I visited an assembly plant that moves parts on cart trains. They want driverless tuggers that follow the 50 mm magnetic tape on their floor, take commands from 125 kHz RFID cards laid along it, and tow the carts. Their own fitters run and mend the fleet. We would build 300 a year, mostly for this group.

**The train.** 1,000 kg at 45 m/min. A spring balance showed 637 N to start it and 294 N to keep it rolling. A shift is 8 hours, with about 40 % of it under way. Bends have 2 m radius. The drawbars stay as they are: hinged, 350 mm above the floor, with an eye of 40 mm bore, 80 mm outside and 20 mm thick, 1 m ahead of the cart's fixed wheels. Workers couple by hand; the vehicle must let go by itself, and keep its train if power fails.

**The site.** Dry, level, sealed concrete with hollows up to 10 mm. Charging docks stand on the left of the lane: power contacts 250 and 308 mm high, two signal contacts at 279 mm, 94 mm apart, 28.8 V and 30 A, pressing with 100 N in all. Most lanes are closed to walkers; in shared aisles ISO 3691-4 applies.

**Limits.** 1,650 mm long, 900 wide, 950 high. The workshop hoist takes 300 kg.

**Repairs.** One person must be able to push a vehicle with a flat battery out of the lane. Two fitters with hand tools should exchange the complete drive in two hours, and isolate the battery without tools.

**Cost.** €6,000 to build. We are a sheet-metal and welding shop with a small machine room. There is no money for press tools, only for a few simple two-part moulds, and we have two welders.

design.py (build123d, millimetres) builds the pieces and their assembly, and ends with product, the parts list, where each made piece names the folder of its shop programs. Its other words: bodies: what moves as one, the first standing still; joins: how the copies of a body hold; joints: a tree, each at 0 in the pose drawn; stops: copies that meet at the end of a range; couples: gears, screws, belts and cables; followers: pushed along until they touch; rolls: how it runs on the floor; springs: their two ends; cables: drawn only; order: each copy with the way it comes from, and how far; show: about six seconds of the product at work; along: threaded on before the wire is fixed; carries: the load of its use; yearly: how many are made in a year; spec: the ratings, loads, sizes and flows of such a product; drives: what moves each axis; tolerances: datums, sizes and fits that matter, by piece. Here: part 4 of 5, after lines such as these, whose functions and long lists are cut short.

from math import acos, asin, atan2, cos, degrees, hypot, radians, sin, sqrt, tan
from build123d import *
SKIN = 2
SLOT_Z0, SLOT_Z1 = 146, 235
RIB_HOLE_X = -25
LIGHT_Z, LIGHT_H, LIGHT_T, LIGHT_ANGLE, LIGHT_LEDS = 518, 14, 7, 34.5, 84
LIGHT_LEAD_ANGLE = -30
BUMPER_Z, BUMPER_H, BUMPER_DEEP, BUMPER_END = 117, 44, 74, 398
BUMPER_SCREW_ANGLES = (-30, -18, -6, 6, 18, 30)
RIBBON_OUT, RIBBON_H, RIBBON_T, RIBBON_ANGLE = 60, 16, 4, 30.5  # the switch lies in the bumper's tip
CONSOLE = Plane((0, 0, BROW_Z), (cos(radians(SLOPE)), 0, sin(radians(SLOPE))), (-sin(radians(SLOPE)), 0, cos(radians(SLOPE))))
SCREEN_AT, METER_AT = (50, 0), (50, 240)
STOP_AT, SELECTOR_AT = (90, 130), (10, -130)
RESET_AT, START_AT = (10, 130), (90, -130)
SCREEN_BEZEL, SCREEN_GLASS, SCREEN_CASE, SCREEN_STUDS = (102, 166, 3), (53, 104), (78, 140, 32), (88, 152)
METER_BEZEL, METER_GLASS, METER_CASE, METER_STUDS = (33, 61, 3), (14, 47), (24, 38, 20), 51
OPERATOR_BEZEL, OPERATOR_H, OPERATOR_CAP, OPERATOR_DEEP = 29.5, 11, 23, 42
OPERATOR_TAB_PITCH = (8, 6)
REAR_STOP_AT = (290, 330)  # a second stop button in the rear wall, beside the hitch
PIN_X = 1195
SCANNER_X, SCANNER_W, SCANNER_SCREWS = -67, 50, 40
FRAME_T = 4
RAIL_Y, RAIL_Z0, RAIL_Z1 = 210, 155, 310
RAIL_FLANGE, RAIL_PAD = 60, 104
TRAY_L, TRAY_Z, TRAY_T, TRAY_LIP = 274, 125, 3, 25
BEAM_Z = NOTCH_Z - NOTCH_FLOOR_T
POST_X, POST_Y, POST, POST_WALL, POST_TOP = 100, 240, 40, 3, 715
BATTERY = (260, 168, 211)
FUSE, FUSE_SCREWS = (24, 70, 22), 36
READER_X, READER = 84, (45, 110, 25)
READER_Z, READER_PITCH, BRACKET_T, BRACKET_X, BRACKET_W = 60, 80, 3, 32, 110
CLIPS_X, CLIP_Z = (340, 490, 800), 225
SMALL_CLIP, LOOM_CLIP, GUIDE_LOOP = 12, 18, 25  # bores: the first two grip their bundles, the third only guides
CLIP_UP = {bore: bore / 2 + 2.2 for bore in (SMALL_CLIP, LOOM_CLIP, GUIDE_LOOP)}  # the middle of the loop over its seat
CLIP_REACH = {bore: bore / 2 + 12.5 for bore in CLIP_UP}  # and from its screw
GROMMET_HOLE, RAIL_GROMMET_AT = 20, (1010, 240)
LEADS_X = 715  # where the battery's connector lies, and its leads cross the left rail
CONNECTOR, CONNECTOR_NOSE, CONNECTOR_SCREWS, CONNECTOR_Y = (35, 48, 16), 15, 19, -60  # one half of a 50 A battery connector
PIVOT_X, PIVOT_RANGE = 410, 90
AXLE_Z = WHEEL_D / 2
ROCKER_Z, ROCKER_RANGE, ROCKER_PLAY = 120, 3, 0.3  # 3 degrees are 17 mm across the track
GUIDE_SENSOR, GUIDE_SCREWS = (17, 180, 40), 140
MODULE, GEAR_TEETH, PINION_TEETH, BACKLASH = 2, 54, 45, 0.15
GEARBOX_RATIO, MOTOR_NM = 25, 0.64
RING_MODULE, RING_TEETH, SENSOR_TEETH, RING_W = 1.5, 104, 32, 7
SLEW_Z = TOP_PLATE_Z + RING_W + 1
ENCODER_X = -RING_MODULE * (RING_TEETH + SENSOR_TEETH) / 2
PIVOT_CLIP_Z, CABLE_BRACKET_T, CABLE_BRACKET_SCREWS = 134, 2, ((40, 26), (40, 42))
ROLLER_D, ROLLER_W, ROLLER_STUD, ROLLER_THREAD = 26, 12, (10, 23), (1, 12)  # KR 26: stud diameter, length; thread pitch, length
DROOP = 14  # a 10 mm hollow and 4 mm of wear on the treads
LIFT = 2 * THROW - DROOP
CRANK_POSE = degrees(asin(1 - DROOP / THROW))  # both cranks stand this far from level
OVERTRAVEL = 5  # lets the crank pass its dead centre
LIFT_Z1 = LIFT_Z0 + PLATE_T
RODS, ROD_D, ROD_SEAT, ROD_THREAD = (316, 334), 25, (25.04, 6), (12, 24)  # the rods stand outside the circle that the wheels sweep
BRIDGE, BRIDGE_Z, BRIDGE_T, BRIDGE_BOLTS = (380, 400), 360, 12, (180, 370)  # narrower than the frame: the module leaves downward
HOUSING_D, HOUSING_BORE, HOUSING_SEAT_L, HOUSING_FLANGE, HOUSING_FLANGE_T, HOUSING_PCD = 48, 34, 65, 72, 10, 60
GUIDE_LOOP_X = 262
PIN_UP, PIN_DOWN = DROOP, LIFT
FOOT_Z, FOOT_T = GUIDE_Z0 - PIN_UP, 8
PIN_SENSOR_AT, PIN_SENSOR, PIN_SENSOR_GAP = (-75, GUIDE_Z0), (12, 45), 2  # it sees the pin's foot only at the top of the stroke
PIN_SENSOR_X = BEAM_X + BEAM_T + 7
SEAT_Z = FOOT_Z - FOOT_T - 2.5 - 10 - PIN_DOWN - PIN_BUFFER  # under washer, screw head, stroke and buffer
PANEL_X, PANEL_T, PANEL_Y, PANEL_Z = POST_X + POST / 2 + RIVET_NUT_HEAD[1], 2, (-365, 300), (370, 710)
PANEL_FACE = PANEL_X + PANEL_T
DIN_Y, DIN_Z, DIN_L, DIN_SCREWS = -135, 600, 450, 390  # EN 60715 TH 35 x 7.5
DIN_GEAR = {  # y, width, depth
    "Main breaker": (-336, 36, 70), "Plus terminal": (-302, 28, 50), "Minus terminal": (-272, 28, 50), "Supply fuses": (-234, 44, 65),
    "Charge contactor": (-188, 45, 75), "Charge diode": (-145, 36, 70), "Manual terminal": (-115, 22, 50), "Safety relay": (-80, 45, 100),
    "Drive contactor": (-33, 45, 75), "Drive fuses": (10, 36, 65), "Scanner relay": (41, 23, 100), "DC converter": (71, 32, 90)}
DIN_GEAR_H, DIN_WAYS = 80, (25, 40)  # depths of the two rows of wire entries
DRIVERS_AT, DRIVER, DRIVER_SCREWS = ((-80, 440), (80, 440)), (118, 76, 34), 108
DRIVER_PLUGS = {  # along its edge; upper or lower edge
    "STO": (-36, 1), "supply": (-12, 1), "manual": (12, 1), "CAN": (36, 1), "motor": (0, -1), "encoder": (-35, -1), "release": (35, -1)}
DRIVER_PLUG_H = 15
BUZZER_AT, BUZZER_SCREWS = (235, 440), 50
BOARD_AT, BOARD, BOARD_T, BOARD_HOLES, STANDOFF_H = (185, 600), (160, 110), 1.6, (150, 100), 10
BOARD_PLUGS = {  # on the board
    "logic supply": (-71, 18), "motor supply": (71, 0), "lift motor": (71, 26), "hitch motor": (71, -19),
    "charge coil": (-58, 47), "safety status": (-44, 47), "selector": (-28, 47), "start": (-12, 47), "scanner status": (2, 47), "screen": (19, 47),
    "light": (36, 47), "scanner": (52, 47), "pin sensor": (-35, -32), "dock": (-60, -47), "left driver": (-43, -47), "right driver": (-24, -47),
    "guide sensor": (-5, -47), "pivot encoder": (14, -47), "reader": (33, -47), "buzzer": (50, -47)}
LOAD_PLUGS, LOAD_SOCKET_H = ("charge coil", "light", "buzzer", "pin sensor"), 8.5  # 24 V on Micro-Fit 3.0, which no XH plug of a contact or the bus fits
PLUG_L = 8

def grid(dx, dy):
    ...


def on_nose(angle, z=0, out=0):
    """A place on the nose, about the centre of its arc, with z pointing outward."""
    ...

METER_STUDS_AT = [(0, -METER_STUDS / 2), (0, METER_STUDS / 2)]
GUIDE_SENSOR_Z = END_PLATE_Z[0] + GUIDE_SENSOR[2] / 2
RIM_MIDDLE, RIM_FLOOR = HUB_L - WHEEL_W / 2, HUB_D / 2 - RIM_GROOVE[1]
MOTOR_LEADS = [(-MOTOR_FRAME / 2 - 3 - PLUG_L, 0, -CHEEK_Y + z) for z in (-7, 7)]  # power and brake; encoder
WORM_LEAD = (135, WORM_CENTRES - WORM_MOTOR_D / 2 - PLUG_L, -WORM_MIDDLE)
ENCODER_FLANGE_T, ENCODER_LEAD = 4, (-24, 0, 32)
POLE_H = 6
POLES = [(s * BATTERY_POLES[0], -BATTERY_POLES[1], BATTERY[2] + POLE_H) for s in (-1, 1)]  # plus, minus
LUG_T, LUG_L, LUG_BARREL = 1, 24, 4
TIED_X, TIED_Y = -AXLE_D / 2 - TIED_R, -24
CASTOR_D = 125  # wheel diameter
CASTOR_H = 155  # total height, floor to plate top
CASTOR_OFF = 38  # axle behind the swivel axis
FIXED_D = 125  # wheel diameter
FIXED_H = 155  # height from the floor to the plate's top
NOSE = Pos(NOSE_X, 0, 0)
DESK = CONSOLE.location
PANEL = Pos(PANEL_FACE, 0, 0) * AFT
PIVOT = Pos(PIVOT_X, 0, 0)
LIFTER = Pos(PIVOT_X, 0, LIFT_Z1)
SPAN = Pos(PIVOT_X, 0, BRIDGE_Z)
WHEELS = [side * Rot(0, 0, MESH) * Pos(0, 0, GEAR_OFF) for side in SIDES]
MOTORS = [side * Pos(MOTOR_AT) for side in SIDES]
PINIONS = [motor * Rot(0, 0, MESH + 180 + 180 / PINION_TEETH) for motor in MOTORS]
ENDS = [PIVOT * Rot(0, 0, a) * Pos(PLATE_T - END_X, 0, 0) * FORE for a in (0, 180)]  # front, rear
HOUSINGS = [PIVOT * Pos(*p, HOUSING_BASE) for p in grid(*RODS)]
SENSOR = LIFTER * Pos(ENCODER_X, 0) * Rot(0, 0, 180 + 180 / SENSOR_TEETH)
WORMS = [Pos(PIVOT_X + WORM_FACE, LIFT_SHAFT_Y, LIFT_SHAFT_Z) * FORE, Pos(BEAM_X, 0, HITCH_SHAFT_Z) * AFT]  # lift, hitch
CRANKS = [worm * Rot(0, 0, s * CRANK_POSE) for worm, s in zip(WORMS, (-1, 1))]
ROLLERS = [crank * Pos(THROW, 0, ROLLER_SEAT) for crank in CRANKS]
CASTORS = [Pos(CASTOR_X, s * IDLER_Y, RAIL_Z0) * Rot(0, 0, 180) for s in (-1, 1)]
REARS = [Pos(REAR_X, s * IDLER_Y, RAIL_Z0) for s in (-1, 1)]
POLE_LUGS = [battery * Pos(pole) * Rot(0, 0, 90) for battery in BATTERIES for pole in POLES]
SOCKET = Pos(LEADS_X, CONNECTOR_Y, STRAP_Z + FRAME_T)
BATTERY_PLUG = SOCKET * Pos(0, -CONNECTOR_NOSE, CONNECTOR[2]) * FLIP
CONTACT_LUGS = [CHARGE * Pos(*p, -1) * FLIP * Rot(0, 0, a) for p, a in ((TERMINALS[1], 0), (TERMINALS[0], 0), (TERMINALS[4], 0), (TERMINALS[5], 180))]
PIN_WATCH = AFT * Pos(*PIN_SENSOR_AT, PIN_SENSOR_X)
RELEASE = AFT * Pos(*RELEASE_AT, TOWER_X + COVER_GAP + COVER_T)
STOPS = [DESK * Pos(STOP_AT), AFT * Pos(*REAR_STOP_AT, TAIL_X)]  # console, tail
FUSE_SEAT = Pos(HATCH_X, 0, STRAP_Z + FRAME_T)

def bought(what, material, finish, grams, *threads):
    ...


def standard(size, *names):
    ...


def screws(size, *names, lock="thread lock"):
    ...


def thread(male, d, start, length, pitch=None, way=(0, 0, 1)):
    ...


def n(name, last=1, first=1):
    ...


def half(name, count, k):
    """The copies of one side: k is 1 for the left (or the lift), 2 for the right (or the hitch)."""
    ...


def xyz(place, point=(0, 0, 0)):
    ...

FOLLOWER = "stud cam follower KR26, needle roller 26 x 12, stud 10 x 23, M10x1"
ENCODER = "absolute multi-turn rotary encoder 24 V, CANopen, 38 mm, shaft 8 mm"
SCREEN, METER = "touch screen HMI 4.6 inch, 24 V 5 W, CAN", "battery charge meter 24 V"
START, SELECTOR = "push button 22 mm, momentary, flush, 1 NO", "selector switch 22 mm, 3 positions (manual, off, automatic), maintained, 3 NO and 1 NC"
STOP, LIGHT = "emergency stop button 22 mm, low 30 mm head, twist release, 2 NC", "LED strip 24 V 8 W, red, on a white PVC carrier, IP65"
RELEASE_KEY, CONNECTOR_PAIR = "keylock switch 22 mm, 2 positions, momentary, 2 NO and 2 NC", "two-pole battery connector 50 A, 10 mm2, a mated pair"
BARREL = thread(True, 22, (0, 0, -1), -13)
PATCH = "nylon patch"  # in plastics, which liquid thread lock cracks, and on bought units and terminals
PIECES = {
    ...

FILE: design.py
    "Cam follower stud": bought(FOLLOWER, "bearing steel", "ground steel", 30, thread(True, ROLLER_STUD[0], (0, 0, -ROLLER_STUD[1]), ROLLER_THREAD[1], ROLLER_THREAD[0])),
    "Cam follower roller": bought(FOLLOWER, "bearing steel", "ground steel", 32),
    "Pivot encoder": bought(ENCODER, "aluminium", "aluminium", 130),
    "Encoder shaft": bought(ENCODER, "stainless steel", "bright steel", 20),
    "Pivot buffer": bought("rubber-metal bush 8 x 20 x 15, rubber bonded round a steel tube", "rubber", "black rubber", 12),
    "Pin buffer": bought("rubber bump stop 30 x 30, stud M8 x 20", "rubber", "black rubber", 45, thread(True, 8, (0, 0, 0), -20)),
    "Battery": bought("sealed lead-acid AGM battery 12 V 75 Ah", "abs", "dark grey plastic", 23500, *[thread(False, 6, p, -14) for p in POLES]),
    "Battery lug": bought("crimp ring terminal M6, 10 mm2", "copper", "tin", 6),
    "Pole cap": bought("push-on battery terminal cover, for M6 and 10 mm2", "rubber", "black rubber", 4),
    "Main fuse": bought("MIDI fuse 70 A 58 V in a covered holder", "pa66", "black plastic", 60),
    **{name: bought(CONNECTOR_PAIR, "pc", "red plastic", 45) for name in ("Battery socket", "Battery plug")},
    "Contact sleeve": bought("brass round spacer M4 x 5, plain, outside 8", "brass", "brass", 1.5),
    "Contact washer": bought("large or penny washer ISO7093 M4, 12 x 1, brass", "brass", "brass", 0.8),
    "Contact lug": bought("crimp ring terminal M4, 6 mm2", "copper", "tin", 4),
    "Guide sensor": bought("magnetic guide sensor, 16 points, 24 V 2 W, CAN", "aluminium", "black paint", 220, *[thread(False, 4, (s * GUIDE_SCREWS / 2, 0), 10) for s in (-1, 1)]),
    "Pin sensor": bought("inductive proximity sensor M12x1, 4 mm, 24 V, NPN", "brass", "nickel", 25, thread(True, 12, (0, 0, 0), -PIN_SENSOR[1], 1)),
    "Sensor nut": bought("thin panel nut M12x1, hexagon 17, 4 thick, brass", "brass", "nickel", 4, thread(False, 12, (0, 0, 0), 4, 1)),
    "RFID reader": bought("RFID reader 125 kHz, 24 V 2 W, CAN", "abs", "blue plastic", 180, *[thread(False, 5, (0, s * READER_PITCH / 2), -15) for s in (-1, 1)]),
    "Laser scanner": bought("obstacle laser scanner 24 V 4 W, 180 degrees, 2.8 m, two sets of three zones chosen by wire, CAN and two switched outputs", "pc", "#6a6a6a plastic", 130,
                            *[thread(False, 4, p, 10) for p in grid(SCANNER_SCREWS, SCANNER_SCREWS)]),
    "Bumper ribbon switch": bought("safety ribbon switch 16 x 4, 24 V, 8k2, trips at 5 N under a finger", "pvc", "black plastic", 70),
    "Light strip": bought(LIGHT, "pvc", "white plastic", 90),
    "Light strip LED row": bought(LIGHT, "pc", "#e02020 plastic", 30),
    "Touch screen": bought(SCREEN, "abs", "#656565 plastic", 300, *[thread(True, 4, p, -8) for p in grid(*SCREEN_STUDS)]),
    "Touch screen glass": bought(SCREEN, "glass", "#00f000 plastic", 15),
    "Battery meter": bought(METER, "abs", "black plastic", 25, *[thread(True, 4, p, -8) for p in METER_STUDS_AT]),
    "Battery meter glass": bought(METER, "acrylic", "#656565 plastic", 1),
    **{f"{name} button": bought(START, "pa66", "#656565 plastic", 28, BARREL) for name in ("Start", "Reset")},
    **{f"{name} button cap": bought(START, "pc", "#66ff80 plastic", 3) for name in ("Start", "Reset")},
    "Release keyswitch": bought(RELEASE_KEY, "pa66", "black plastic", 45, BARREL),
    "Release keyswitch barrel": bought(RELEASE_KEY, "zinc alloy", "chrome", 24),
    "Emergency stop button": bought(STOP, "pa66", "#e02020 plastic", 30, BARREL),
    "Emergency stop head": bought(STOP, "pa66", "#e02020 plastic", 9),
    "Selector switch": bought(SELECTOR, "pa66", "black plastic", 30, BARREL),
    "Selector handle": bought(SELECTOR, "pa66", "black plastic", 7),
    "Operator nut": bought("thin panel nut M22x1.5, hexagon 27, 3 thick, brass", "brass", "brass", 6, thread(False, 22, (0, 0, 0), 3)),
    "DIN rail": bought(f"DIN rail TH 35 x 7.5, {DIN_L} long", "zinc steel", "zinc steel", 155),
    "Main breaker": bought("DC circuit breaker and isolator switch 50 A 48 V, DIN rail clip", "pa66", "white plastic", 220),
    "Plus terminal": bought("distribution terminal block 80 A, red, DIN rail clip", "pa66", "red plastic", 90),
    "Minus terminal": bought("distribution terminal block 80 A, blue, DIN rail clip", "pa66", "blue plastic", 90),
    "Supply fuses": bought("fuse block 58 V, four ways, 40 A, 5 A, 3 A and 1 A, with minus links, DIN rail clip", "pa66", "grey plastic", 130),
    "Drive fuses": bought("fuse block 58 V, three ways, 30 A, 30 A and 10 A, with minus links, DIN rail clip", "pa66", "grey plastic", 110),
    "Charge diode": bought("blocking diode module, MOSFET type, 40 A 48 V, DIN rail clip", "aluminium", "aluminium", 200),
    "Charge contactor": bought("DC contactor 40 A, coil 24 V, DIN rail clip", "pa66", "grey plastic", 380),
    "Drive contactor": bought("two-pole DC contactor 63 A, coil 24 V, with a mirror contact, DIN rail clip", "pa66", "grey plastic", 420),
    "Safety relay": bought("safety relay 24 V, PL d, one two-channel and one 8k2 input, monitored manual reset, contactor feedback, three safety contacts and a signal contact, DIN rail clip",
                           "pa66", "yellow plastic", 300),
    "Scanner relay": bought("safety relay 24 V, PL d, one two-channel input, automatic restart after 2 s, two safety contacts and a signal contact, DIN rail clip", "pa66", "yellow plastic", 180),
    "Manual terminal": bought("distribution terminal block 10 A, two poles, DIN rail clip", "pa66", "grey plastic", 40),
    "DC converter": bought("DC-DC converter 18-36 V to 24 V 60 W, with input fuse and remote on-off, DIN rail clip", "pa66", "grey plastic", 220),
    "Motor driver": bought("brushless motor driver 24 V, 15 A, 30 A peak, with two-channel safe torque off, brake output, isolated release input, inputs for reverse enable and speed limit, CANopen", "aluminium", "black paint", 300),
    "Buzzer": bought("buzzer 24 V 1 W, 90 dB", "abs", "black plastic", 20),
    "Antistatic strap": bought("conductive rubber antistatic strap 20 x 200", "rubber", "black rubber", 15),
    **{name: bought(f"rubber-lined cable clamp DIN 3016, loop {bore}, for an M6 screw", "zinc steel", "zinc steel", grams)
       for name, bore, grams in (("Small cable clip", SMALL_CLIP, 10), ("Cable clip", LOOM_CLIP, 12), ("Cable guide", GUIDE_LOOP, 14))},
    "Cable tie": bought("black nylon cable tie, 4.8 wide", "pa66", "black plastic", 1.5),
    **{name: bought(f"rubber grommet for a 20 mm hole, 20 x 15, {panel} mm panel", "rubber", "black rubber", panel)
       for name, panel in (("Rib grommet", SKIN), ("Side grommet", SKIN), ("Rail grommet", FRAME_T))},
    "Bumper grommet": bought("rubber grommet for a 12 mm hole, 12 x 8, 2 mm panel", "rubber", "black rubber", 1),
    "Post nut": bought("blind rivet nut M6, flat head, sheet 0.5-3, steel", "zinc steel", "zinc steel", 4.3, thread(False, 6, (0, 0, -7.5), -6.5)),
    **standard("CLINCH M6", "Frame nut", "Clip nut"),
    **standard("CLINCH M4", "Plate nut"),
    **standard("STANDOFF M3x12", "Standoff"),
    **standard("STANDOFF M5x8", "Cover standoff"),
    **{name: bought("parallel key DIN6885 A 6 x 6 x 18, steel C45", "steel C45", "bright steel", 4.7) for name in ("Pinion key", "Crank key")},
    "Bearer washer": bought("heavy washer DIN 6340 M6, 17 x 3, tempered steel", "steel C45", "blackened steel", 4.6),
    **{name: bought("large or penny washer ISO7093 M8, 24 x 2, zinc steel", "mild steel", "zinc steel", 6.2) for name in ("Pinion washer", "Bridge washer")},
    "Stop washer": bought("extra large washer ISO7094 M12, 44 x 4, zinc steel", "mild steel", "zinc steel", 43),
    "Foot washer": bought("large or penny washer ISO7093 M10, 30 x 2.5, zinc steel", "mild steel", "zinc steel", 12.2),
    **{name: bought("serrated flange nut M8, class 8, zinc plated, DIN 6923", "steel, class 8", "zinc steel", 7.9, thread(False, 8, (0, 0, 0), 8)) for name in ("Castor nut", "Buffer nut")},
    **standard("ISO4017 M8x16", "Castor bolt"),
    **standard("ISO10511 M4", "Stud nut"),
    **standard("ISO7089 M5", "Bumper washer"),
    **standard("ISO7089 M6", "Control plate washer"),
    **screws("ISO4026 M4x8", "Gear set screw"),
    **screws("ISO4026 M5x8", "Crank set screw"),
    **screws("ISO4762 M3x6", "Board screw"),
    **screws("ISO4762 M3x20", "Socket screw", lock=PATCH),
    **screws("ISO4762 M4x10", "Cable bracket screw", "Charging plate screw", "Bar screw", "Scanner screw", lock=PATCH),
    **screws("ISO4762 M4x20", "Guide sensor screw", lock=PATCH),
    **screws("ISO4762 M4x12", "Encoder screw", "Guard screw", "Contact screw", lock=PATCH),
    **screws("ISO4762 M5x16", "Reader screw", lock=PATCH),
    **screws("ISO4762 M5x16", "Outer ring screw"),
    **screws("ISO4762 M5x20", "Housing screw"),
    **screws("ISO4762 M5x30", "Inner ring screw"),
    **screws("ISO4762 M6x10", "Seat screw"),
    **screws("ISO4762 M6x12", "Bracket screw", "Strap screw"),
    **screws("ISO4762 M6x12", "Pole screw", lock=PATCH),
    **screws("ISO4762 M6x16", "Bearer screw", "Worm motor screw", "Drive motor screw"),
    **screws("ISO4762 M6x20", "Hanger screw", "End plate screw", "Gear screw", "Control plate screw"),
    **screws("ISO4762 M6x25", "Lift motor screw"),
    **screws("ISO4762 M8x16", "Pinion screw"),
    **screws("ISO4762 M8x25", "Yoke screw", "Bridge screw"),
    **screws("ISO4762 M10x25", "Foot screw", "Axle screw"),
    **screws("ISO4762 M12x25", "Rod screw", "Stop screw"),
    **screws("ISO7380 M4x6", "DIN rail screw"),
    **screws("ISO7380 M4x8", "Driver screw", "Fuse screw", lock=PATCH),
    **screws("ISO7380 M5x8", "Bumper screw"),
    **screws("ISO7380 M5x12", "Cover screw"),
    **screws("ISO7380 M6x10", "Notch screw"),
    **screws("ISO7380 M6x12", "Clip screw"),
    **screws("ISO7380 M6x16", "Guide screw"),
    **screws("ISO7380 M8x25", "Buffer screw"),
}

HANDS, USES = ((1, "left"), (2, "right")), ((1, "lift"), (2, "hitch"))
BODIES = {
    "chassis": n("Left rail"),
    "lift": [*n("Lift plate"), *n("Bush housing", 4), *n("Guide bush", 8), *n("Bush circlip", 8), *n("Housing screw", 16), *n("Yoke"), *n("Yoke screw", 2), *n("Pivot buffer", 2),
             *n("Buffer screw", 2), *n("Pivot encoder"), *n("Encoder screw", 4), *n("Pivot bearing outer ring"), *n("Outer ring screw", 8)],
    "swivel": [*n("Top plate"), *n("Pivot gear"), *n("Pivot bearing inner ring"), *n("Inner ring screw", 8), "Pivot buffer-3", "Buffer screw-3", *n("Rocker hanger", 2), *n("Rocker pin", 2),
               *n("Hanger screw", 8), *n("Cable bracket"), *n("Cable bracket screw", 2), "Cable clip-4", "Clip screw-6", "Clip nut-2"],
    "drive unit": [*n("Side plate", 2), *n("Drive motor", 2), *n("Drive motor screw", 8), *n("Gear guard", 2), *n("Guard screw", 6), *n("Axle"), *n("Cable tie"), *n("Axle spacer", 4),
                   *n("Wheel bearing inner ring", 4), *n("Axle washer", 2), *n("Axle screw", 2), *n("End plate", 2), *n("Rocker bush", 2), *n("End plate screw", 8),
                   *n("Guide sensor"), *n("Guide sensor screw", 2)],
    "sensor gear": [*n("Sensor gear"), *n("Encoder shaft"), *n("Gear set screw")],
    "tow pin": [*n("Tow pin"), *n("Pin foot"), *n("Foot washer"), *n("Foot screw")],
}
for k, hand in HANDS:
    BODIES[f"{hand} wheel"] = [f"Wheel hub-{k}", f"Wheel tread-{k}", f"Wheel gear-{k}", *half("Gear screw", 6, k), *half("Wheel bearing outer ring", 2, k)]
    BODIES[f"{hand} pinion"] = [f"{name}-{k}" for name in ("Pinion", "Drive motor shaft", "Pinion key", "Pinion washer", "Pinion screw")]
    BODIES[f"{hand} castor"] = [f"Castor fork-{k}"]
    BODIES[f"{hand} castor wheel"] = [f"Castor wheel-{k}"]
    BODIES[f"{hand} rear wheel"] = [f"Rear wheel-{k}"]
for k, use in USES:
    BODIES[f"{use} crank"] = [f"{name}-{k}" for name in ("Crank", "Worm motor shaft", "Crank key", "Crank set screw", "Cam follower stud")]
    BODIES[f"{use} roller"] = [f"Cam follower roller-{k}"]

X, Y, Z = [1, 0, 0], [0, 1, 0], [0, 0, 1]
NX, NY, NZ = [-1, 0, 0], [0, -1, 0], [0, 0, -1]


def hinge(name, on, at, axis, moves=None, **more):
    return {"name": name, "type": "hinge", "on": on, "moves": moves or name, "at": at, "axis": axis, **more}


JOINTS = [  # the console's buttons, stop and selector move inside their bought units and have no joints
    {"name": "suspension", "type": "slide", "on": "chassis", "moves": "lift", "at": xyz(SPAN), "axis": Z, "range": [-DROOP, LIFT + OVERTRAVEL]},
    hinge("pivot", "lift", xyz(PIVOT, (0, 0, SLEW_Z)), Z, "swivel", range=[-PIVOT_RANGE, PIVOT_RANGE]),
    # The floor sets the rocker, so that both wheels carry alike; on a level floor it swings only with the unit lifted.
    hinge("rocker", "swivel", xyz(PIVOT, (0, 0, ROCKER_Z)), X, "drive unit", range=[-ROCKER_RANGE, ROCKER_RANGE], after={"lift crank": CRANK_POSE + 90}),
    hinge("sensor gear", "lift", xyz(SENSOR), Z),
    {"name": "tow pin", "type": "slide", "on": "chassis", "moves": "tow pin", "at": [PIN_X, 0, BEAM_Z], "axis": Z, "range": [-PIN_DOWN, PIN_UP]},
    # Limit switches in the motors end both cranks' half turn. For driving, the lift crank stands at its bottom, clear of the yoke.
    hinge("lift crank", "chassis", xyz(WORMS[0]), NX, range=[CRANK_POSE - 90, CRANK_POSE + 90]),
    hinge("hitch crank", "chassis", xyz(WORMS[1]), X, range=[-90 - CRANK_POSE, 90 - CRANK_POSE]),
    *[hinge(f"{use} roller", f"{use} crank", xyz(ROLLERS[k - 1], (0, 0, 7)), X) for k, use in USES],
]

for k, hand in HANDS:
    JOINTS += [
        hinge(f"{hand} wheel", "drive unit", xyz(WHEELS[k - 1], (0, 0, RIM_MIDDLE)), NY),
        hinge(f"{hand} pinion", "drive unit", xyz(MOTORS[k - 1]), NY),
        hinge(f"{hand} castor", "chassis", xyz(CASTORS[k - 1]), Z),
        hinge(f"{hand} castor wheel", f"{hand} castor", xyz(CASTORS[k - 1], (-CASTOR_OFF, 0, CASTOR_D / 2 - CASTOR_H)), NY),
        hinge(f"{hand} rear wheel", "chassis", xyz(REARS[k - 1], (0, 0, FIXED_D / 2 - FIXED_H)), NY),
    ]


def joined(kind, copy, *others):
    return [[copy, other, kind] for other in others]


RAILS, SIDE_PANELS = ("Left rail-1", "Right rail-1"), ("Left side-1", "Right side-1")
JOINS = [  # welds are MIG on the frame, TIG and ground flush on the shell
    *[j for name in ("Battery tray", "Front member", "Hitch beam") for j in joined("weld", f"{name}-1", *RAILS)],
    *joined("weld", "Battery tray-1", *n("Battery stop", 2)),
    *[j for k, _ in HANDS for j in joined("weld", RAILS[k - 1], *half("Rail gusset", 2, k), f"Bridge ledge-{k}")],
    *[[post, rail, "weld"] for post, rail in zip(n("Tower post", 2), RAILS)],
    *[j for copy in ("Deck-1", "Rear wall-1", "Nose skin-1", "Nose band-1", "Slot wall-1", "Console-1", "Tower beam-1", "Tower frame-1", *n("Deck bearer", 2)) for j in joined("weld", copy, *SIDE_PANELS)],
    *joined("weld", "Deck-1", "Tongue-1", "Notch lining-1", "Rear wall-1", "Tower frame-1", *n("Deck bearer", 2)),
    *joined("weld", "Notch floor-1", "Notch lining-1", "Rear wall-1", "Eye stop-1"),
    *joined("weld", "Nose skin-1", "Console-1", *n("Nose rib", 2)),
    *joined("weld", "Slot wall-1", "Slot floor-1", "Nose rib-1"),
    *joined("weld", "Slot floor-1", "Nose band-1"),
    *joined("weld", "Charging pocket-1", "Left side-1"),
    *joined("glue", "Tower frame-1", *n("Cover gasket", 2)),
    *joined("glue", "Console seal-1", "Tower beam-1"),
    *joined("glue", "Bumper-1", "Bumper rail-1"),
    *[j for core in n("Bumper core", 2) for j in joined("glue", core, "Bumper rail-1", "Bumper ribbon switch-1")],
    *joined("glue", "Light strip-1", "Nose skin-1", "Light strip LED row-1"),
    *joined("glue", "Strap pad-1", "Battery strap-1"),
    *[[f"{name} glass-1", f"{name}-1", "glue"] for name in ("Touch screen", "Battery meter")],  # bonded by their makers
    *[[f"Pinion screw-{k}", f"Drive motor shaft-{k}", "glue"] for k, _ in HANDS],  # thread locker
    *joined("rests", "Hatch-1", *n("Deck bearer", 2)),
    *[[f"{inner}-{k}", f"{outer}-{k}", "press"] for inner, outer in (("Rocker pin", "Rocker hanger"), ("Rocker bush", "End plate")) for k in (1, 2)],
    *joined("press", "Pin guide-1", "Pin bush-1"),
    *[j for k, _ in HANDS for j in joined("press", RAILS[k - 1], *half("Frame nut", 9, k))],  # this and the next four are self-clinching
    *joined("press", "Front member-1", *n("Frame nut", 20, 19)),
    *joined("press", "Control plate-1", *n("Plate nut", 8), *n("Standoff", 4), "Clip nut-1"),
    *joined("press", "Cable bracket-1", "Clip nut-2"),
    *joined("press", "Tower frame-1", *n("Cover standoff", 6)),
    *[j for k, _ in HANDS for j in joined("crimp", f"Tower post-{k}", *half("Post nut", 2, k))],  # set with rivet nut pliers
    *[j for k, _ in HANDS for j in joined("press", f"Battery-{k}", *half("Pole cap", 2, k))],  # stretched over the lug by hand
    *joined("tie", "Cable tie-1", "Axle-1"),
    *[j for k, _ in HANDS for j in joined("press", f"Wheel hub-{k}", *half("Wheel bearing outer ring", 2, k))],
    *[[f"Wheel tread-{k}", f"Wheel hub-{k}", "overmould"] for k, _ in HANDS],
    *joined("clamp", "DIN rail-1", *[f"{name}-1" for name in DIN_GEAR]),
    *[[f"{name} grommet-1", panel, "snap"] for name, panel in (("Rib", "Nose rib-1"), ("Side", "Right side-1"), ("Rail", "Right rail-1"), ("Bumper", "Nose band-1"))],
    *[j for k in range(1, 5) for j in joined("snap", f"Bush housing-{k}", *half("Bush circlip", 2, k))],
]


def put(copies, way=None, travel=60):
    copies = [copies] if isinstance(copies, str) else copies
    return {"put": copies, **({"from": list(way), "travel": travel} if way else {})}


def group(name, way, travel, *steps):
    return [{"group": name, "steps": list(steps)}, put(f"@{name}", way, travel)]


def crank_steps(k, out):
    """Key, crank and roller onto a worm motor's shaft."""
    def way(point):
        return [b - a for a, b in zip(xyz(CRANKS[k - 1]), xyz(CRANKS[k - 1], point))]
    return [put(f"Crank key-{k}", way(NX), 8), put(f"Crank-{k}", out, 30), put(f"Crank set screw-{k}", way(Y), 12), put([f"Cam follower stud-{k}", f"Cam follower roller-{k}"], out, 26)]


def rail_steps(k, out, inward):
    nuts = half("Frame nut", 9, k)
    return group(f"rail {k}", out, 60, put(RAILS[k - 1]), put(nuts[:5], NZ, 10), put(nuts[5], out, 10), put(nuts[6:], inward, 10), put(half("Rail gusset", 2, k), out, 110),
                 put(f"Bridge ledge-{k}", Z))


def into_channel(nuts, k, up):
    """From outside into the left (1) or right (2) rail, and onto their screws."""
    return {"put": nuts, "path": [[0, 0, up], [0, 120 * (2 * k - 3), 0]]}


def radial(angle, way):
    """Into the nose (1) or out of it (-1)."""
    return [way * cos(radians(angle)), way * sin(radians(angle)), 0]


def housing_steps(k):
    (low_bush, high_bush), (low_clip, high_clip) = half("Guide bush", 2, k), half("Bush circlip", 2, k)
    return group(f"housing {k}", NZ, 230, put(f"Bush housing-{k}"), put(low_bush, NZ, 80), put(low_clip, NZ, 15), put(high_bush, Z, 80), put(high_clip, Z, 15))


def side_steps(k, out, inward):
    key_way = [b - a for a, b in zip(xyz(PINIONS[k - 1]), xyz(PINIONS[k - 1], X))]
    return group(f"side {k}", out, 220, put(f"Side plate-{k}"), put([f"Drive motor-{k}", f"Drive motor shaft-{k}"], inward), put(half("Drive motor screw", 4, k), out),
                 put(f"Pinion key-{k}", key_way, 10), put(f"Pinion-{k}", out), put(f"Pinion washer-{k}", out), put(f"Pinion screw-{k}", out))


def hanger_steps(k, out, inward):
    return [*group(f"hanger {k}", out, 30, put(f"Rocker hanger-{k}"), put(f"Rocker pin-{k}", inward, 20)), put(half("Hanger screw", 4, k), out)]


def wheel_steps(k, out, inward):
    first, second = 2 * k - 1, 2 * k
    return [
        put(f"Gear guard-{k}", out, 100), put(half("Guard screw", 3, k), out), put(f"Axle spacer-{first}", out, 90),
        *group(f"wheel {k}", out, 100, put(f"Wheel hub-{k}"), {"put": [f"Wheel tread-{k}"], "in_place": "poured"},  # injected round the hub
               put([f"Wheel bearing inner ring-{first}", f"Wheel bearing outer ring-{first}"], inward), put(f"Axle spacer-{second}", out),
               put([f"Wheel bearing inner ring-{second}", f"Wheel bearing outer ring-{second}"], out), put(f"Wheel gear-{k}", inward), put(half("Gear screw", 6, k), inward)),
        put(f"Axle washer-{k}", out), put(f"Axle screw-{k}", out)]


OVER, UNDER = list(CONSOLE.z_dir), list(-CONSOLE.z_dir)
ORDER = [
    put("Battery tray-1"), put(n("Battery stop", 2), Z, 200), *rail_steps(1, NY, Y), *rail_steps(2, Y, NY),
    *group("front member", NX, 60, put("Front member-1"), put(n("Frame nut", 20, 19), Z, 10)),
    put("Hitch beam-1", X, 90), put(n("Tower post", 2), Z), put(n("Post nut", 4), X, 20),
    *[put([f"Castor plate-{k}", f"Castor fork-{k}", f"Castor wheel-{k}"], NZ) for k, _ in HANDS],
    *[put([f"Rear castor bracket-{k}", f"Rear wheel-{k}"], NZ) for k, _ in HANDS],
    *[{"put": half("Castor bolt", 8, k)[row::2], "path": [[0, 0, -17], [0, 40 * (3 - 2 * k) * (1 - 2 * row), 0], [0, 0, -120]]} for k, _ in HANDS for row in (0, 1)],
    *[into_channel(half("Castor nut", 8, k), k, 16) for k, _ in HANDS],
    *group("reader", NZ, 40, put("Reader bracket-1"), put("RFID reader-1", NZ), put(n("Reader screw", 2), Z)), put(n("Bracket screw", 2), NZ),
    put("Antistatic strap-1", Y), put("Antistatic strap-2", NY), put("Clip screw-1", Y, 100), put("Clip screw-2", NY, 100), put("Rail grommet-1", Y, 20),
    put(n("Cable clip", 2), NY, 100), put(n("Clip screw", 4, 3), NY, 130), put(n("Small cable clip", 3), Y, 100), put(n("Clip screw", 9, 7), Y, 130),
    put("Small cable clip-4", Z), put("Clip screw-10", Z),

    *group("pin sensor", NX, 30, put("Pin sensor-1"), put("Sensor nut-1", X, 30)), put("Sensor nut-2", X, 20),
    put(["Worm motor-2", "Worm motor shaft-2"], NX), put(n("Worm motor screw", 4), X), *crank_steps(2, X),
    {"group": "pin guide", "steps": [put("Pin guide-1"), put("Pin bush-1", Z, 80)]}, {"put": ["@pin guide"], "path": [[0, 0, -18], [120, 0, 0]]}, put(n("Guide screw", 4), Z),
    put("Pin foot-1", X, 140), put("Tow pin-1", Z, 100), put("Foot washer-1", NZ), put("Foot screw-1", NZ),
    *group("pin spring", NZ, 80, put("Spring seat-1"), put("Pin buffer-1", Z), put("Buffer nut-1", NZ, 20), put("Pin spring-1", Z)), put(n("Seat screw", 2), X),

    *group("control plate", X, 60, put("Control plate-1"), put([*n("Plate nut", 8), *n("Standoff", 4), "Clip nut-1"], NX, 20), put("Cable clip-3", X), put("Clip screw-5", X),
           put("DIN rail-1", X), put(n("DIN rail screw", 2), X), *[put(f"{name}-1", NY, DIN_L + 40) for name in reversed(DIN_GEAR)],
           put([*n("Motor driver", 2), "Buzzer-1"], X), put(n("Driver screw", 6), X), put("Controller board-1", X), put(n("Board screw", 4), X)),
    put(n("Control plate washer", 4), X), put(n("Control plate screw", 4), X),

    *group("shell", Z, 800,
           put("Deck-1"), put("Tongue-1", NZ), put("Notch lining-1", NZ), put("Notch floor-1", NZ), put("Eye stop-1", X, 160), put("Rear wall-1", NZ), put(n("Deck bearer", 2), NZ),
           *group("left side", NY, 60, put("Left side-1"), put("Charging pocket-1", Y)), put("Right side-1", Y),
           *group("tower frame", NX, 60, put("Tower frame-1"), put(n("Cover standoff", 6), NX, 12)), put("Tower beam-1", Z),
           put("Slot wall-1", NX), put("Slot floor-1", NZ), put("Nose band-1", NZ, 100), put("Nose rib-1", NX), put("Nose skin-1", NX), put("Nose rib-2", X), put("Console-1", OVER),
           put("Rib grommet-1", Z, 20), put("Side grommet-1", Y, 20), put("Console seal-1", Z), put(n("Cover gasket", 2), X),
           *group("charging plate", NY, 40, put("Charging plate-1"), put([*n("Contact bar", 2), *n("Contact pad", 2)], NY),
                  put(n("Contact sleeve", 6), Y), put(n("Contact washer", 6), Y), put(n("Contact lug", 4), Y), put([*n("Contact screw", 4), *n("Bar screw", 2)], Y)),
           put(n("Charging plate screw", 4), Y),
           put("Bumper grommet-1", NX, 20),
           *group("bumper", NX, 40, put("Bumper rail-1"), put(n("Bumper core", 2), NX), put("Bumper ribbon switch-1", NX), put("Bumper-1", NX, 100)),
           *[put(f"Bumper {name}-{k + 1}", radial(a, 1), 20) for k, a in enumerate(BUMPER_SCREW_ANGLES) for name in ("washer", "screw")],
           put(["Light strip-1", "Light strip LED row-1"], radial(LIGHT_LEAD_ANGLE, -1)), put("Laser scanner-1", NX, 100), put(n("Scanner screw", 4), NZ),
           put(["Touch screen-1", "Touch screen glass-1"], OVER), put(["Battery meter-1", "Battery meter glass-1"], OVER), put(n("Stud nut", 6), UNDER, 12),
           *[put([f"{name} button-1", f"{name} button cap-1"], OVER) for name in ("Start", "Reset")], put(["Emergency stop button-1", "Emergency stop head-1"], OVER),
           put(["Selector switch-1", "Selector handle-1"], OVER), put(n("Operator nut", 4), UNDER, 45),
           put(["Emergency stop button-2", "Emergency stop head-2"], X), put("Operator nut-5", NX, 45)),
    put(n("Bearer washer", 6), Z, 20), put([*n("Bearer screw", 6), *n("Notch screw", 2)], Z, 20),

    *group("drive module", NZ, 400,
           put("Bridge-1"), put(n("Guide rod", 4), NZ), put(n("Rod screw", 4), Z), put("Cable guide-1", NZ), put("Clip screw-11", NZ),
           *group("lift motor", NZ, 90, put(["Worm motor-1", "Worm motor shaft-1"]), *crank_steps(1, NX)), put(n("Lift motor screw", 4), Z),
           # The rods line the housings up; only then is the lift plate screwed to them.
           put(n("Suspension spring", 4), NZ, 250), *[step for k in range(1, 5) for step in housing_steps(k)], put(n("Stop washer", 4), NZ), put(n("Stop screw", 4), NZ),
           *group("lift plate", NZ, 140, put("Lift plate-1"), put(["Pivot bearing outer ring-1", "Pivot bearing inner ring-1"], NZ), put(n("Outer ring screw", 8), NZ),
                  put(["Pivot encoder-1", "Encoder shaft-1"], Z), put(n("Encoder screw", 4), Z), put("Sensor gear-1", NZ),
                  put("Gear set screw-1", [b - a for a, b in zip(xyz(SENSOR), xyz(SENSOR, X))], 12), put(n("Pivot buffer", 2), NZ), put(n("Buffer screw", 2), NZ)),
           put(n("Housing screw", 16), NZ), put("Yoke-1", NX, 220), put(n("Yoke screw", 2), NZ),
           put("Pivot gear-1", NZ), *group("top plate", NZ, 60, put("Top plate-1"), put("Pivot buffer-3", Z), put("Buffer screw-3", Z)), put(n("Inner ring screw", 8), NZ),
           *group("cable bracket", NZ, 40, put("Cable bracket-1"), put("Clip nut-2", Y, 10), put("Cable clip-4", NY), put("Clip screw-6", NY)), put(n("Cable bracket screw", 2), NZ),
           *group("carrier", NZ, 80, *side_steps(1, NY, Y), put("Axle-1", Y, 360), *side_steps(2, Y, NY), {"put": ["Cable tie-1"], "in_place": "tied"},
                  *group("front plate", NX, 40, put("End plate-1"), put("Rocker bush-1", NX, 20), put("Guide sensor-1", NX), put(n("Guide sensor screw", 2), X)),
                  *group("rear plate", X, 40, put("End plate-2"), put("Rocker bush-2", X, 20)), put(half("End plate screw", 4, 1), NX), put(half("End plate screw", 4, 2), X),
                  *wheel_steps(1, NY, Y), *wheel_steps(2, Y, NY)),
           *hanger_steps(1, NX, X), *hanger_steps(2, X, NX)),
    put(n("Bridge washer", 4), NZ), put(n("Bridge screw", 4), NZ),

    put(n("Battery", 2), Z, 290), *group("strap", Z, 100, put("Battery strap-1"), put("Main fuse-1", Z), put(n("Fuse screw", 2), Z), put("Strap pad-1", NZ),
                                         put(["Battery socket-1", "Battery plug-1"], Z), put(n("Socket screw", 2), Z)),
    put(n("Strap screw", 2), Z, 20), put(n("Battery lug", 4), Z), put(n("Pole screw", 4), Z), put(n("Pole cap", 4), Z), put("Hatch-1", Z),
    *group("tower cover", X, 120, put("Tower cover-1"), put(["Release keyswitch-1", "Release keyswitch barrel-1"], X), put("Operator nut-6", NX, 45)), put(n("Cover screw", 6), X),
]

# ================================================================ cables
RED, BLACK, SIGNAL, ORANGE = "#c0281e rubber", "black rubber", "grey rubber", "#e07818 rubber"
BEND = 3.3  # bend radius, in diameters
ROW_X = [PANEL_FACE + depth for depth in DIN_WAYS]
DRIVER_X, PLUG_X = PANEL_FACE + DRIVER_PLUG_H, PANEL_FACE + STANDOFF_H + BOARD_T + 1
LOAD_PLUG_X = PANEL_FACE + STANDOFF_H + BOARD_T + LOAD_SOCKET_H  # the socket's mouth
OUTBOARD, UNDER_PLATE, OVER_PLATE = RAIL_Y + RAIL_FLANGE + 25, 345, 727
# The drive unit's bundle, as (x, z): from its clip up the pivot's bore, through the guide under the bridge, and down into a free loop before the control plate's clip.
GUIDE_Z, LOOP_Z, LOOM_X = BRIDGE_Z - CLIP_UP[GUIDE_LOOP], 215, PANEL_FACE + CLIP_UP[LOOM_CLIP]
LOOM = [(PIVOT_X, PIVOT_CLIP_Z), (PIVOT_X, LIFT_Z1 + 7), (GUIDE_LOOP_X + 35, GUIDE_Z), (LOOM_X + 80, GUIDE_Z), (LOOM_X + 80, LOOP_Z), (LOOM_X, LOOP_Z), (LOOM_X, 335)]
POWER_SLOTS, SIGNAL_SLOTS = ((2.9, 2.9), (-2.9, -2.9)), ((5.9, -2.5), (-5.9, 2.5), (2.5, -5.9), (-2.5, 5.9))  # places in the bundle


def cable(d, finish, *corners):
    """A run through its corners, each of them rounded; a fourth entry names the body that carries a corner."""
    points, bodies = [Vector(*c[:3]) for c in corners], [c[3] if len(c) > 3 else "chassis" for c in corners]
    ways = [(b - a).normalized() for a, b in zip(points, points[1:])]
    through = [(bodies[0], points[0], ways[0])]
    for body, point, before, after in zip(bodies[1:], points[1:], ways, ways[1:]):
        lead = max(BEND * d * tan(radians(before.get_angle(after)) / 2), d)
        through += [(body, point - before * lead, before), (body, point + after * lead, after)]
    through.append((bodies[-1], points[-1], ways[-1]))
    return {"d": d, "finish": finish, "through": [[body, [round(v, 2) for v in point], [round(v, 3) for v in way]] for body, point, way in through]}


def entry(name, column, row, length):
    """A wire entry of a DIN module and the first corner beyond it: above the module if length is positive."""
    y, width, _ = DIN_GEAR[name]
    z = DIN_Z + (DIN_GEAR_H / 2 - 1) * (1 if length > 0 else -1)
    return [(ROW_X[row], y + column * width / 4, z + up) for up in (0, length)]


def jumper(d, finish, length, start, end):
    return cable(d, finish, *entry(*start, length), *entry(*end, length)[::-1])


def bridged(d, finish, length, x, start, end):
    """A jumper that comes forward to x, to pass the wires between its ends."""
    (a, b), (c, e) = entry(*start, length), entry(*end, length)
    return cable(d, finish, a, b, (x, *b[1:]), (x, *e[1:]), e, c)


def from_board(name, x, z):
    """From a plug on the controller out to x, and along the plate to the height z."""
    y, height = (middle + off for middle, off in zip(BOARD_AT, BOARD_PLUGS[name]))
    return [(LOAD_PLUG_X if name in LOAD_PLUGS else PLUG_X, y, height), (x, y, height), (x, y, z)]


def driver(k, name, length):
    (y, z), (off, side) = DRIVERS_AT[k - 1], DRIVER_PLUGS[name]
    return [(DRIVER_X, y + off, z + side * (DRIVER[1] / 2 + PLUG_L + out)) for out in (0, length)]


def lead(place, length, start=(0, 0, 0), way=X, body="chassis"):
    return [(*xyz(place, Vector(*start) + Vector(*way) * out), body) for out in (0, length)]


def lug(place, length):
    return lead(place, length, (LUG_L, 0, LUG_BARREL + 0.3))


def along_rail(side, slot, x):
    """Forward through the clips of a rail, out of its channel, and up at x."""
    bore, first = (LOOM_CLIP, CLIPS_X[1]) if side < 0 else (SMALL_CLIP, CLIPS_X[2])
    y, z = side * (RAIL_Y + FRAME_T + CLIP_UP[bore] + slot[0]), CLIP_Z + CLIP_REACH[bore] + slot[1]
    return [(first + 35, y, z), (x + 60, y, z), (x, side * OUTBOARD, z), (x, side * OUTBOARD, UNDER_PLATE)]


def to_module(d, finish, start, slot, x, end):
    return cable(d, finish, *start, *along_rail(-1, slot, x), *entry(*end, -50)[::-1])


def to_plug(side, *corners):
    """From a battery's pole into the plug."""
    return [*corners, *lead(BATTERY_PLUG, 42, (side * 8, -CONNECTOR[1], CONNECTOR[2] / 2), NY)[::-1]]


def over_rail(side):
    """From the battery socket through the clip on the left rail, and down outside it."""
    x, z = LEADS_X + side * 3, RAIL_Z1 + CLIP_UP[SMALL_CLIP]
    return [*lead(SOCKET, 60, (side * 8, -CONNECTOR[1], CONNECTOR[2] / 2), NY), (x, 5 - RAIL_Y, z), (x, -OUTBOARD, z), (x, -OUTBOARD, CLIP_Z + CLIP_REACH[LOOM_CLIP])]


def through_rail(off):
    """Through the grommet into the right rail."""
    x, z = RAIL_GROMMET_AT
    return [(x, 135, z + off), (x, RAIL_Y + 35, z + off)]


def from_contact(k, length):
    start = lug(CONTACT_LUGS[k], length)
    return [*start, (start[1][0], start[1][1] + 45, start[1][2])]


def from_console(at, deep, x):
    start = lead(DESK * Pos(at), 18, (0, 0, -deep), NZ)
    return [*start, *([(PANEL_X - 12, at[1], OVER_PLATE)] if start[1][2] < OVER_PLATE - 2 else []), (x, at[1], OVER_PLATE)]


def in_loom(slot, first=1):
    """The corners of one cable of the drive unit's bundle."""
    points = [Vector(x, 0, z) for x, z in LOOM]
    sides = [Vector(Y).cross((b - a).normalized()) for a, b in zip(points, points[1:])]
    mitres = [sides[0], *[(a + b) / (1 + a.dot(b)) for a, b in zip(sides, sides[1:])], sides[-1]]
    return [(*(point + mitre * slot[0] + Vector(Y) * slot[1]), "lift" if k == 1 else "chassis") for k, (point, mitre) in enumerate(zip(points, mitres))][first:]


def motor_cable(k, which, d, finish):
    slot, start = (POWER_SLOTS, SIGNAL_SLOTS)[which][k - 1], xyz(MOTORS[k - 1], MOTOR_LEADS[which])
    loom, (plug_at, below) = in_loom(slot), driver(k, ("motor", "encoder")[which], 1)
    return cable(d, finish, (*start, "drive unit"), (PIVOT_X + slot[0], slot[1], start[2], "swivel"), *loom, (*below[:2], loom[-1][2]), plug_at)


def from_selector(tab, x):
    return from_console([a + b for a, b in zip(SELECTOR_AT, OPERATOR_TABS[tab])], OPERATOR_DEEP, x)


def from_release(tab, *corners):
    """From a tab of the release key, hanging low enough for the cover to be set aside."""
    side, up = OPERATOR_TABS[tab]
    start = lead(RELEASE, 20 + up, (side, up, -OPERATOR_DEEP), NZ)
    low = corners[0][2]
    return [*start, (*start[1][:2], low), *corners]


def under_module(name, column, row, z):
    """Straight up into a wire entry from the height z."""
    return entry(name, column, row, z - DIN_Z + DIN_GEAR_H / 2 - 1)[::-1]


def over_module(name, column, row, z):
    return entry(name, column, row, z - DIN_Z - DIN_GEAR_H / 2 + 1)[::-1]


def from_scanner(y):
    """Up through the nose rib, and back beside the control plate's tab."""
    return [(SCANNER_X + SCANNER_W / 2, y, SCANNER_LEAD_Z), *[(RIB_HOLE_X, y, z) for z in (SCANNER_LEAD_Z, UNDER_PLATE)], (POST_X, 80 + 2 * y, UNDER_PLATE)]


POLE_Z = TRAY_Z + BATTERY[2] + POLE_H + LUG_BARREL + 0.3
LIFT_LEAD, HITCH_LEAD = [lead(worm, 28, WORM_LEAD, NY) for worm in WORMS]
GLAND = lead(ENDS[0], 30, (0, GUIDE_SENSOR_Z, -6), NZ, "drive unit")
SCANNER_LEAD_Z = SLOT_Z0 + 18
OPERATOR_TABS = grid(*OPERATOR_TAB_PITCH)
FRONT_X = (ROW_X[1] + 28, ROW_X[1] + 40)  # lanes in front of the wire entries

# Rails
#   battery   24 V, two 12 V 75 Ah in series through a 70 A fuse; the battery connector under the hatch, which isolates it without tools and takes
#             a hand charger; 50 A breaker; 10 mm2; neither pole is tied to the frame
#   drive     24 V, through the drive contactor, which the safety relay holds, and the drive fuses: 30 A and 2 x 4 mm2 to each driver (30 A peak),
#             10 A and 2 x 1.5 mm2 to the controller
#   branches  from the supply fuses: 5 A and 2 x 1.5 mm2 to the DC converter, 3 A and 0.5 mm2 to the selector's manual contact, 1 A and 0.5 mm2 to the battery meter
#   logic     24 V 2.5 A from the DC converter, for controller, both safety relays, sensors, screen and light; the controller makes its own 5 V
#   charge    28.8 V 30 A from the two side bars, 6 mm2, through the blocking diode, the charge contactor and a 40 A fuse. The contactor closes once
#             the dock bridges the two pads; behind the diode the battery can never make the bars live
# Loads
#   wheel motors and brakes    one driver each; orange cable, 3 x 2.5 + 2 x 0.5 mm2, through the pivot. The brakes give 400 to 440 N at the floor, and the
#                              drivers brake no harder: the wheels keep rolling, the train stops in 0.7 m, and the tail holds to 40 degrees of drawbar angle
#   wheel encoders             the same drivers; grey cable through the pivot
#   lift and hitch motors      a reversing pair of 12 A relays each on the controller, 4.5 A, cut off at 6.5 A; their potentiometers come back in the same cable
#   guide sensor, pivot encoder, RFID reader, screen, drivers    CAN and 24 V from the controller, one four-core cable each
#   scanner, outer two zones   CAN and 24 V from the controller, which slows to 0.1 m/s in the first, stops on the motors in the second, and drives on
#                              by itself when they are clear
#   pin sensor                 input of the controller, which doesn't tow until the pin is up
#   start button, selector, dock pads                            inputs of the controller; so are the signal contacts of both safety relays, each on its own
#   selector at off                                              shuts the DC converter down, and with it the logic and both contactors
#   light, buzzer, charge contactor coil                         low-side outputs of the controller
# Stops
#   safety relay               both stop buttons and the release key's NC contacts in series, two channels, and the bumper. It drops the drive contactor and
#                              both drivers' STO channels, and the spring brakes close. It stays open until the reset button is pressed and let go with the
#                              contactor's mirror contact closed; after that the controller waits for the start button
#   scanner relay              the scanner's nearest zone on two outputs that must agree; its contacts lie in both STO channels behind the safety relay's.
#                              The controller can't change that zone: in automatic it reaches 1 m beyond the bumper
#   manual terminal            live only with the selector at manual. It gives the scanner its short zones, holds both drivers to 0.1 m/s, lets them reverse
#                              (with 150 N at most, while the start button is held), and feeds the release key. In automatic the vehicle can't reverse:
#                              carts are pushed onto the pin by hand while it stands
#   release key                while it is held in manual, it switches both poles of the drivers' release inputs, and the vehicle can be pushed. Turned or
#                              stuck, it trips the safety relay and bars a reset; the drivers report the input, and the controller won't drive while it is on.
#                              With a flat battery the lift is wound up by hand through the grommet in the right side
# The cables through the pivot are torsion cable for 180 degrees a metre: 0.6 m of them is free between the clips on the swivel and on the control plate.
# In the tower the runs are laced together with ties, which are left out
CABLES = [
    *[cable(6.5, RED, *lug(POLE_LUGS[k], 25), *lead(FUSE_SEAT, 55, (0, s * FUSE[1] / 2, FUSE[2] / 2), (0, s, 0))[::-1]) for k, s in ((1, -1), (2, 1))],
    cable(6.5, RED, *to_plug(-1, *lug(POLE_LUGS[0], 20), (LEADS_X - 55, -50, POLE_Z), (LEADS_X - 55, 15, POLE_Z))),
    cable(6.5, BLACK, *to_plug(1, *lug(POLE_LUGS[3], 30))),
    to_module(6.5, RED, over_rail(-1), (0, -3.5), ROW_X[1], ("Main breaker", -1, 1)),
    to_module(6.5, BLACK, over_rail(1), (0, 3.5), ROW_X[1] + 12, ("Minus terminal", -1, 1)),
    to_module(5, RED, from_contact(0, 20), (5.5, 0), ROW_X[1] + 24, ("Charge diode", -1, 1)),
    to_module(5, BLACK, from_contact(1, 20), (-5.5, 0), ROW_X[1] + 34, ("Minus terminal", 1, 1)),
    *[cable(2.5, SIGNAL, *from_contact(k, 12), *along_rail(-1, slot, x), (x, BOARD_AT[0] + BOARD_PLUGS["dock"][0], UNDER_PLATE), *from_board("dock", x, UNDER_PLATE)[1::-1])
      for k, slot, x in ((2, (5.3, 5), ROW_X[1] + 42), (3, (5.3, -5), ROW_X[1] + 46))],

    jumper(6.5, RED, 25, ("Main breaker", -1, 1), ("Plus terminal", 1, 1)),
    jumper(6.5, RED, 40, ("Plus terminal", -1, 1), ("Supply fuses", -1, 1)),
    jumper(5, BLACK, 20, ("Minus terminal", 1, 1), ("Supply fuses", 1, 1)),
    jumper(5, RED, 20, ("Charge diode", -1, 0), ("Charge contactor", -1, 0)),
    jumper(5, RED, -20, ("Charge contactor", 1, 1), ("Supply fuses", 1, 1)),
    jumper(6.5, RED, 52, ("Plus terminal", 1, 0), ("Drive contactor", 1, 0)),
    jumper(6.5, BLACK, 40, ("Minus terminal", -1, 0), ("Drive contactor", -1, 0)),
    jumper(6.5, RED, -24, ("Drive contactor", 1, 1), ("Drive fuses", 1, 0)),
    jumper(6.5, BLACK, -34, ("Drive contactor", -1, 0), ("Drive fuses", -1, 0)),
    jumper(6, BLACK, -44, ("Supply fuses", 1, 0), ("DC converter", 1, 0)),
    jumper(4, SIGNAL, 16, ("DC converter", -1, 0), ("Scanner relay", -1, 0)),
    jumper(4, SIGNAL, 62, ("DC converter", 1, 0), ("Safety relay", -1.5, 0)),
    jumper(4, SIGNAL, 26, ("Safety relay", 0.5, 1), ("Drive contactor", 1, 1)),  # coil
    jumper(4, SIGNAL, 16, ("Safety relay", 0.5, 0), ("Drive contactor", -1, 1)),  # mirror contact
    bridged(4, SIGNAL, -16, FRONT_X[0], ("Safety relay", 1.5, 1), ("Scanner relay", -1, 1)),  # both STO channels
    *[cable(8, BLACK, *entry("Drive fuses", 2 * k - 3, 1, -40), *driver(k, "supply", 28)[::-1]) for k, _ in HANDS],
    *[cable(4, SIGNAL, *entry("Scanner relay", 2 * k - 3, 0, -55 if k == 1 else -25), *driver(k, "STO", 14)[::-1]) for k, _ in HANDS],
    *[cable(4, SIGNAL, *entry("Manual terminal", 2 * k - 3, 0, -14 - 7 * k), *driver(k, "manual", 61 - 7 * k)[::-1]) for k, _ in HANDS],
    cable(6, BLACK, *entry("Drive fuses", 1, 1, 72), *from_board("motor supply", ROW_X[1] + 55, DIN_Z + 111)[::-1]),
    cable(4, SIGNAL, *entry("DC converter", 1, 1, 25), *from_board("logic supply", ROW_X[1], DIN_Z + 64)[::-1]),
    cable(4, SIGNAL, *entry("Safety relay", 1.5, 1, 45), (FRONT_X[0], DIN_GEAR["Drive contactor"][0], DIN_Z + 84), *from_board("safety status", FRONT_X[0], DIN_Z + 84)[::-1]),
    cable(4, SIGNAL, *entry("Scanner relay", 1, 1, 53), *from_board("scanner status", ROW_X[1] + 14, DIN_Z + 92)[::-1]),
    cable(4, SIGNAL, *entry("Charge contactor", 1, 1, 62), *from_board("charge coil", ROW_X[1] + 8, DIN_Z + 101)[::-1]),
    cable(4, SIGNAL, *driver(1, "CAN", 14), (ROW_X[1] + 25, 0, DRIVERS_AT[0][1] + 60), *from_board("left driver", ROW_X[1] + 25, DRIVERS_AT[0][1] + 60)[::-1]),
    cable(4, SIGNAL, *driver(2, "CAN", 15), *from_board("right driver", ROW_X[1], DRIVERS_AT[1][1] + 61)[::-1]),
    cable(4, SIGNAL, *lead(PANEL * Pos(BUZZER_AT), 25, (0, 20, 8), Y), *from_board("buzzer", ROW_X[1] + 5, DIN_Z - 85)[::-1]),
    cable(4, SIGNAL, *from_release(0, *under_module("Manual terminal", -1, 1, UNDER_PLATE + 16))),
    cable(4, SIGNAL, *from_release(1, *under_module("Safety relay", -1.5, 1, UNDER_PLATE + 10))),
    *[cable(4, SIGNAL, *from_release(k + 1, *driver(k, "release", 56 - 6 * k)[::-1])) for k, _ in HANDS],

    *[motor_cable(k, 0, 8, ORANGE) for k, _ in HANDS],
    *[motor_cable(k, 1, 5, SIGNAL) for k, _ in HANDS],
    cable(5, SIGNAL, *GLAND, *[(PIVOT_X + TIED_X, TIED_Y + y, z, "drive unit") for y, z in ((-22, GUIDE_SENSOR_Z - 5), (-22, AXLE_Z), (22, AXLE_Z), (22, AXLE_Z + 28))],
          (PIVOT_X + SIGNAL_SLOTS[2][0], SIGNAL_SLOTS[2][1], PIVOT_CLIP_Z - 18, "swivel"), *in_loom(SIGNAL_SLOTS[2]), *from_board("guide sensor", ROW_X[1] + 10, UNDER_PLATE + 25)[::-1]),
    cable(5, SIGNAL, *lead(LIFTER * Pos(ENCODER_X, 0), 24, ENCODER_LEAD, NX, "lift"), *in_loom(SIGNAL_SLOTS[3], 4), *from_board("pivot encoder", ROW_X[1] + 10, UNDER_PLATE + 25)[::-1]),
    cable(7, BLACK, *LIFT_LEAD, (ROW_X[1] + 90, *LIFT_LEAD[1][1:3]), (ROW_X[1] + 20, LIFT_LEAD[1][1], UNDER_PLATE - 20), *from_board("lift motor", ROW_X[1] + 20, UNDER_PLATE - 20)[::-1]),
    cable(7, BLACK, *HITCH_LEAD, *through_rail(-2.5), *along_rail(1, (0, -2.5), ROW_X[1]), *from_board("hitch motor", ROW_X[1], UNDER_PLATE + 80)[::-1]),
    cable(5, SIGNAL, *lead(PIN_WATCH, PIN_SENSOR_X - PIN_SENSOR[1] - PLUG_L - RAIL_GROMMET_AT[0], (0, 0, -PIN_SENSOR[1] - PLUG_L), NZ), *through_rail(3.5),
          *along_rail(1, (0, 3.5), ROW_X[1] + 10), *from_board("pin sensor", ROW_X[1] + 10, UNDER_PLATE + 140)[::-1]),
    cable(5, SIGNAL, *lead(Pos(READER_X + READER[0] / 2 + PLUG_L, 0, READER_Z - READER[2] / 2), 22), (READER_X + 53, 110, RAIL_Z0), *from_board("reader", ROW_X[1] + 10, UNDER_PLATE)[::-1]),

    cable(4, SIGNAL, *from_console(STOP_AT, OPERATOR_DEEP, ROW_X[1]), *over_module("Safety relay", -0.5, 1, OVER_PLATE)),
    cable(3.5, SIGNAL, *lead(STOPS[1], 190, (0, 0, -OPERATOR_DEEP), NZ), (RAIL_GROMMET_AT[0] + 28, REAR_STOP_AT[0], CLIP_Z + CLIP_REACH[SMALL_CLIP]),
          *along_rail(1, (3.9, 1.4), ROW_X[1] + 20), *under_module("Safety relay", -0.5, 1, UNDER_PLATE)),
    cable(4, SIGNAL, *from_console(RESET_AT, OPERATOR_DEEP, ROW_X[0]), *over_module("Safety relay", -0.5, 0, OVER_PLATE)),
    cable(4, SIGNAL, *lead(NOSE * on_nose(0, BUMPER_Z, RIBBON_OUT - RIBBON_T), 90, way=NZ), (0, 75, BUMPER_Z), *[(ROW_X[1], 75, z) for z in (BUMPER_Z, RAIL_Z1)],
          (ROW_X[1], 75, UNDER_PLATE - 7), *under_module("Safety relay", 0.5, 1, UNDER_PLATE - 7)),
    cable(4, SIGNAL, *from_scanner(-4.8), *under_module("Scanner relay", 1, 1, UNDER_PLATE)),
    cable(4, SIGNAL, *from_scanner(0), (FRONT_X[1], 80, UNDER_PLATE), *under_module("Manual terminal", 1, 1, UNDER_PLATE)),
    cable(5, SIGNAL, *from_scanner(4.8), *from_board("scanner", ROW_X[1] + 30, UNDER_PLATE)[::-1]),
    cable(4, SIGNAL, *from_console(START_AT, OPERATOR_DEEP, ROW_X[1] + 20), *from_board("start", ROW_X[1] + 20, OVER_PLATE)[::-1]),
    cable(4, SIGNAL, *from_selector(1, ROW_X[1] + 30), *from_board("selector", ROW_X[1] + 30, OVER_PLATE)[::-1]),

    cable(4, SIGNAL, *from_selector(3, ROW_X[1] - 20), *entry("DC converter", -1, 1, OVER_PLATE - DIN_Z - 45)[::-1]),
    cable(4, SIGNAL, *from_selector(2, ROW_X[0]), *over_module("Supply fuses", -1, 0, OVER_PLATE)),
    cable(4, SIGNAL, *from_selector(0, ROW_X[1] - 45), *over_module("Manual terminal", 1, 1, OVER_PLATE)),
    cable(4, SIGNAL, *from_console(SCREEN_AT, SCREEN_CASE[2] + PLUG_L, ROW_X[1] + 40), *from_board("screen", ROW_X[1] + 40, OVER_PLATE)[::-1]),
    cable(4, SIGNAL, *from_console(METER_AT, METER_CASE[2] + PLUG_L, ROW_X[1] - 10), *entry("Supply fuses", 1, 0, OVER_PLATE - DIN_Z - 45)[::-1]),
    cable(4, SIGNAL, *lead(NOSE * on_nose(LIGHT_LEAD_ANGLE, LIGHT_Z, 1 - 3 * SKIN), 55, way=NZ), (ROW_X[1], OUTBOARD + 25, DIN_Z + 85), *from_board("light", ROW_X[1], DIN_Z + 85)[::-1]),
]

WHEEL_NM = round(MOTOR_NM * GEARBOX_RATIO * GEAR_TEETH / PINION_TEETH * 0.9)
WORM_NM = 48  # 80 W at 5 rpm, through gearing of 32 % efficiency
WHEEL_SPEED = 570  # degrees a second: 45 m/min, at 2850 rpm of the motor

product = {
    "name": "Towing AGV, tape-guided tugger",
    "yearly": 300,
    "pieces": PIECES,
    "bodies": BODIES,
    "joins": JOINS,
    "joints": JOINTS,
    "stops": [
        {"joint": "pivot", "at": -PIVOT_RANGE, "between": ["Pivot buffer-3", "Pivot buffer-1"]},
        {"joint": "pivot", "at": PIVOT_RANGE, "between": ["Pivot buffer-3", "Pivot buffer-2"]},
        *[{"joint": "rocker", "at": s * ROCKER_RANGE, "between": ["End plate-1", "Top plate-1"]} for s in (-1, 1)],
        {"joint": "suspension", "at": -DROOP, "between": ["Bush housing-1", "Stop washer-1"]},
        {"joint": "suspension", "at": LIFT + OVERTRAVEL, "between": ["Bush housing-1", "Bridge-1"]},
        {"joint": "tow pin", "at": -PIN_DOWN, "between": ["Foot screw-1", "Pin buffer-1"]},
        {"joint": "tow pin", "at": PIN_UP, "between": ["Pin foot-1", "Pin guide-1"]},
    ],
    "couples": [
        *[{"follows": f"{hand} pinion", "drive": f"{hand} wheel", "ratio": -GEAR_TEETH / PINION_TEETH, "between": [f"Pinion-{k}", f"Wheel gear-{k}"]} for k, hand in HANDS],
        {"follows": "sensor gear", "drive": "pivot", "ratio": -RING_TEETH / SENSOR_TEETH, "between": ["Sensor gear-1", "Pivot gear-1"]},
    ],
    "followers": [
        {"joint": "suspension", "between": ["Yoke-1", "Cam follower roller-1"], "toward": -1},
        {"joint": "tow pin", "between": ["Pin foot-1", "Cam follower roller-2"], "toward": 1},
    ],
    "springs": [
        *[{"copy": f"Suspension spring-{k + 1}", "from": ["lift", xyz(HOUSINGS[k], (0, 0, HOUSING_FLANGE_T))], "to": ["chassis", xyz(SPAN, p)]} for k, p in enumerate(grid(*RODS))],
        {"copy": "Pin spring-1", "from": ["chassis", [PIN_X, 0, SEAT_Z]], "to": ["tow pin", [PIN_X, 0, FOOT_Z - FOOT_T]]},
    ],
    "drives": [
        *[{"joint": f"{hand} wheel", "by": [f"Drive motor-{k}", f"Drive motor shaft-{k}"], "rated": WHEEL_NM, "peak": 40, "speed": WHEEL_SPEED, "brake": True} for k, hand in HANDS],
        *[{"joint": f"{use} crank", "by": [f"Worm motor-{k}", f"Worm motor shaft-{k}"], "rated": WORM_NM, "peak": 65, "speed": 30,
           "brake": True} for k, use in USES],
    ],
    "rolls": {"along": NX, "wheels": [[f"{hand} {joint}", f"{copy}-{k}"] for k, hand in HANDS for joint, copy in (("wheel", "Wheel tread"), ("castor wheel", "Castor wheel"), ("rear wheel", "Rear wheel"))]},
    "carries": [{"on": ["Tow pin-1"], "newtons": 637, "way": X}],  # starting a train of 1,000 kg
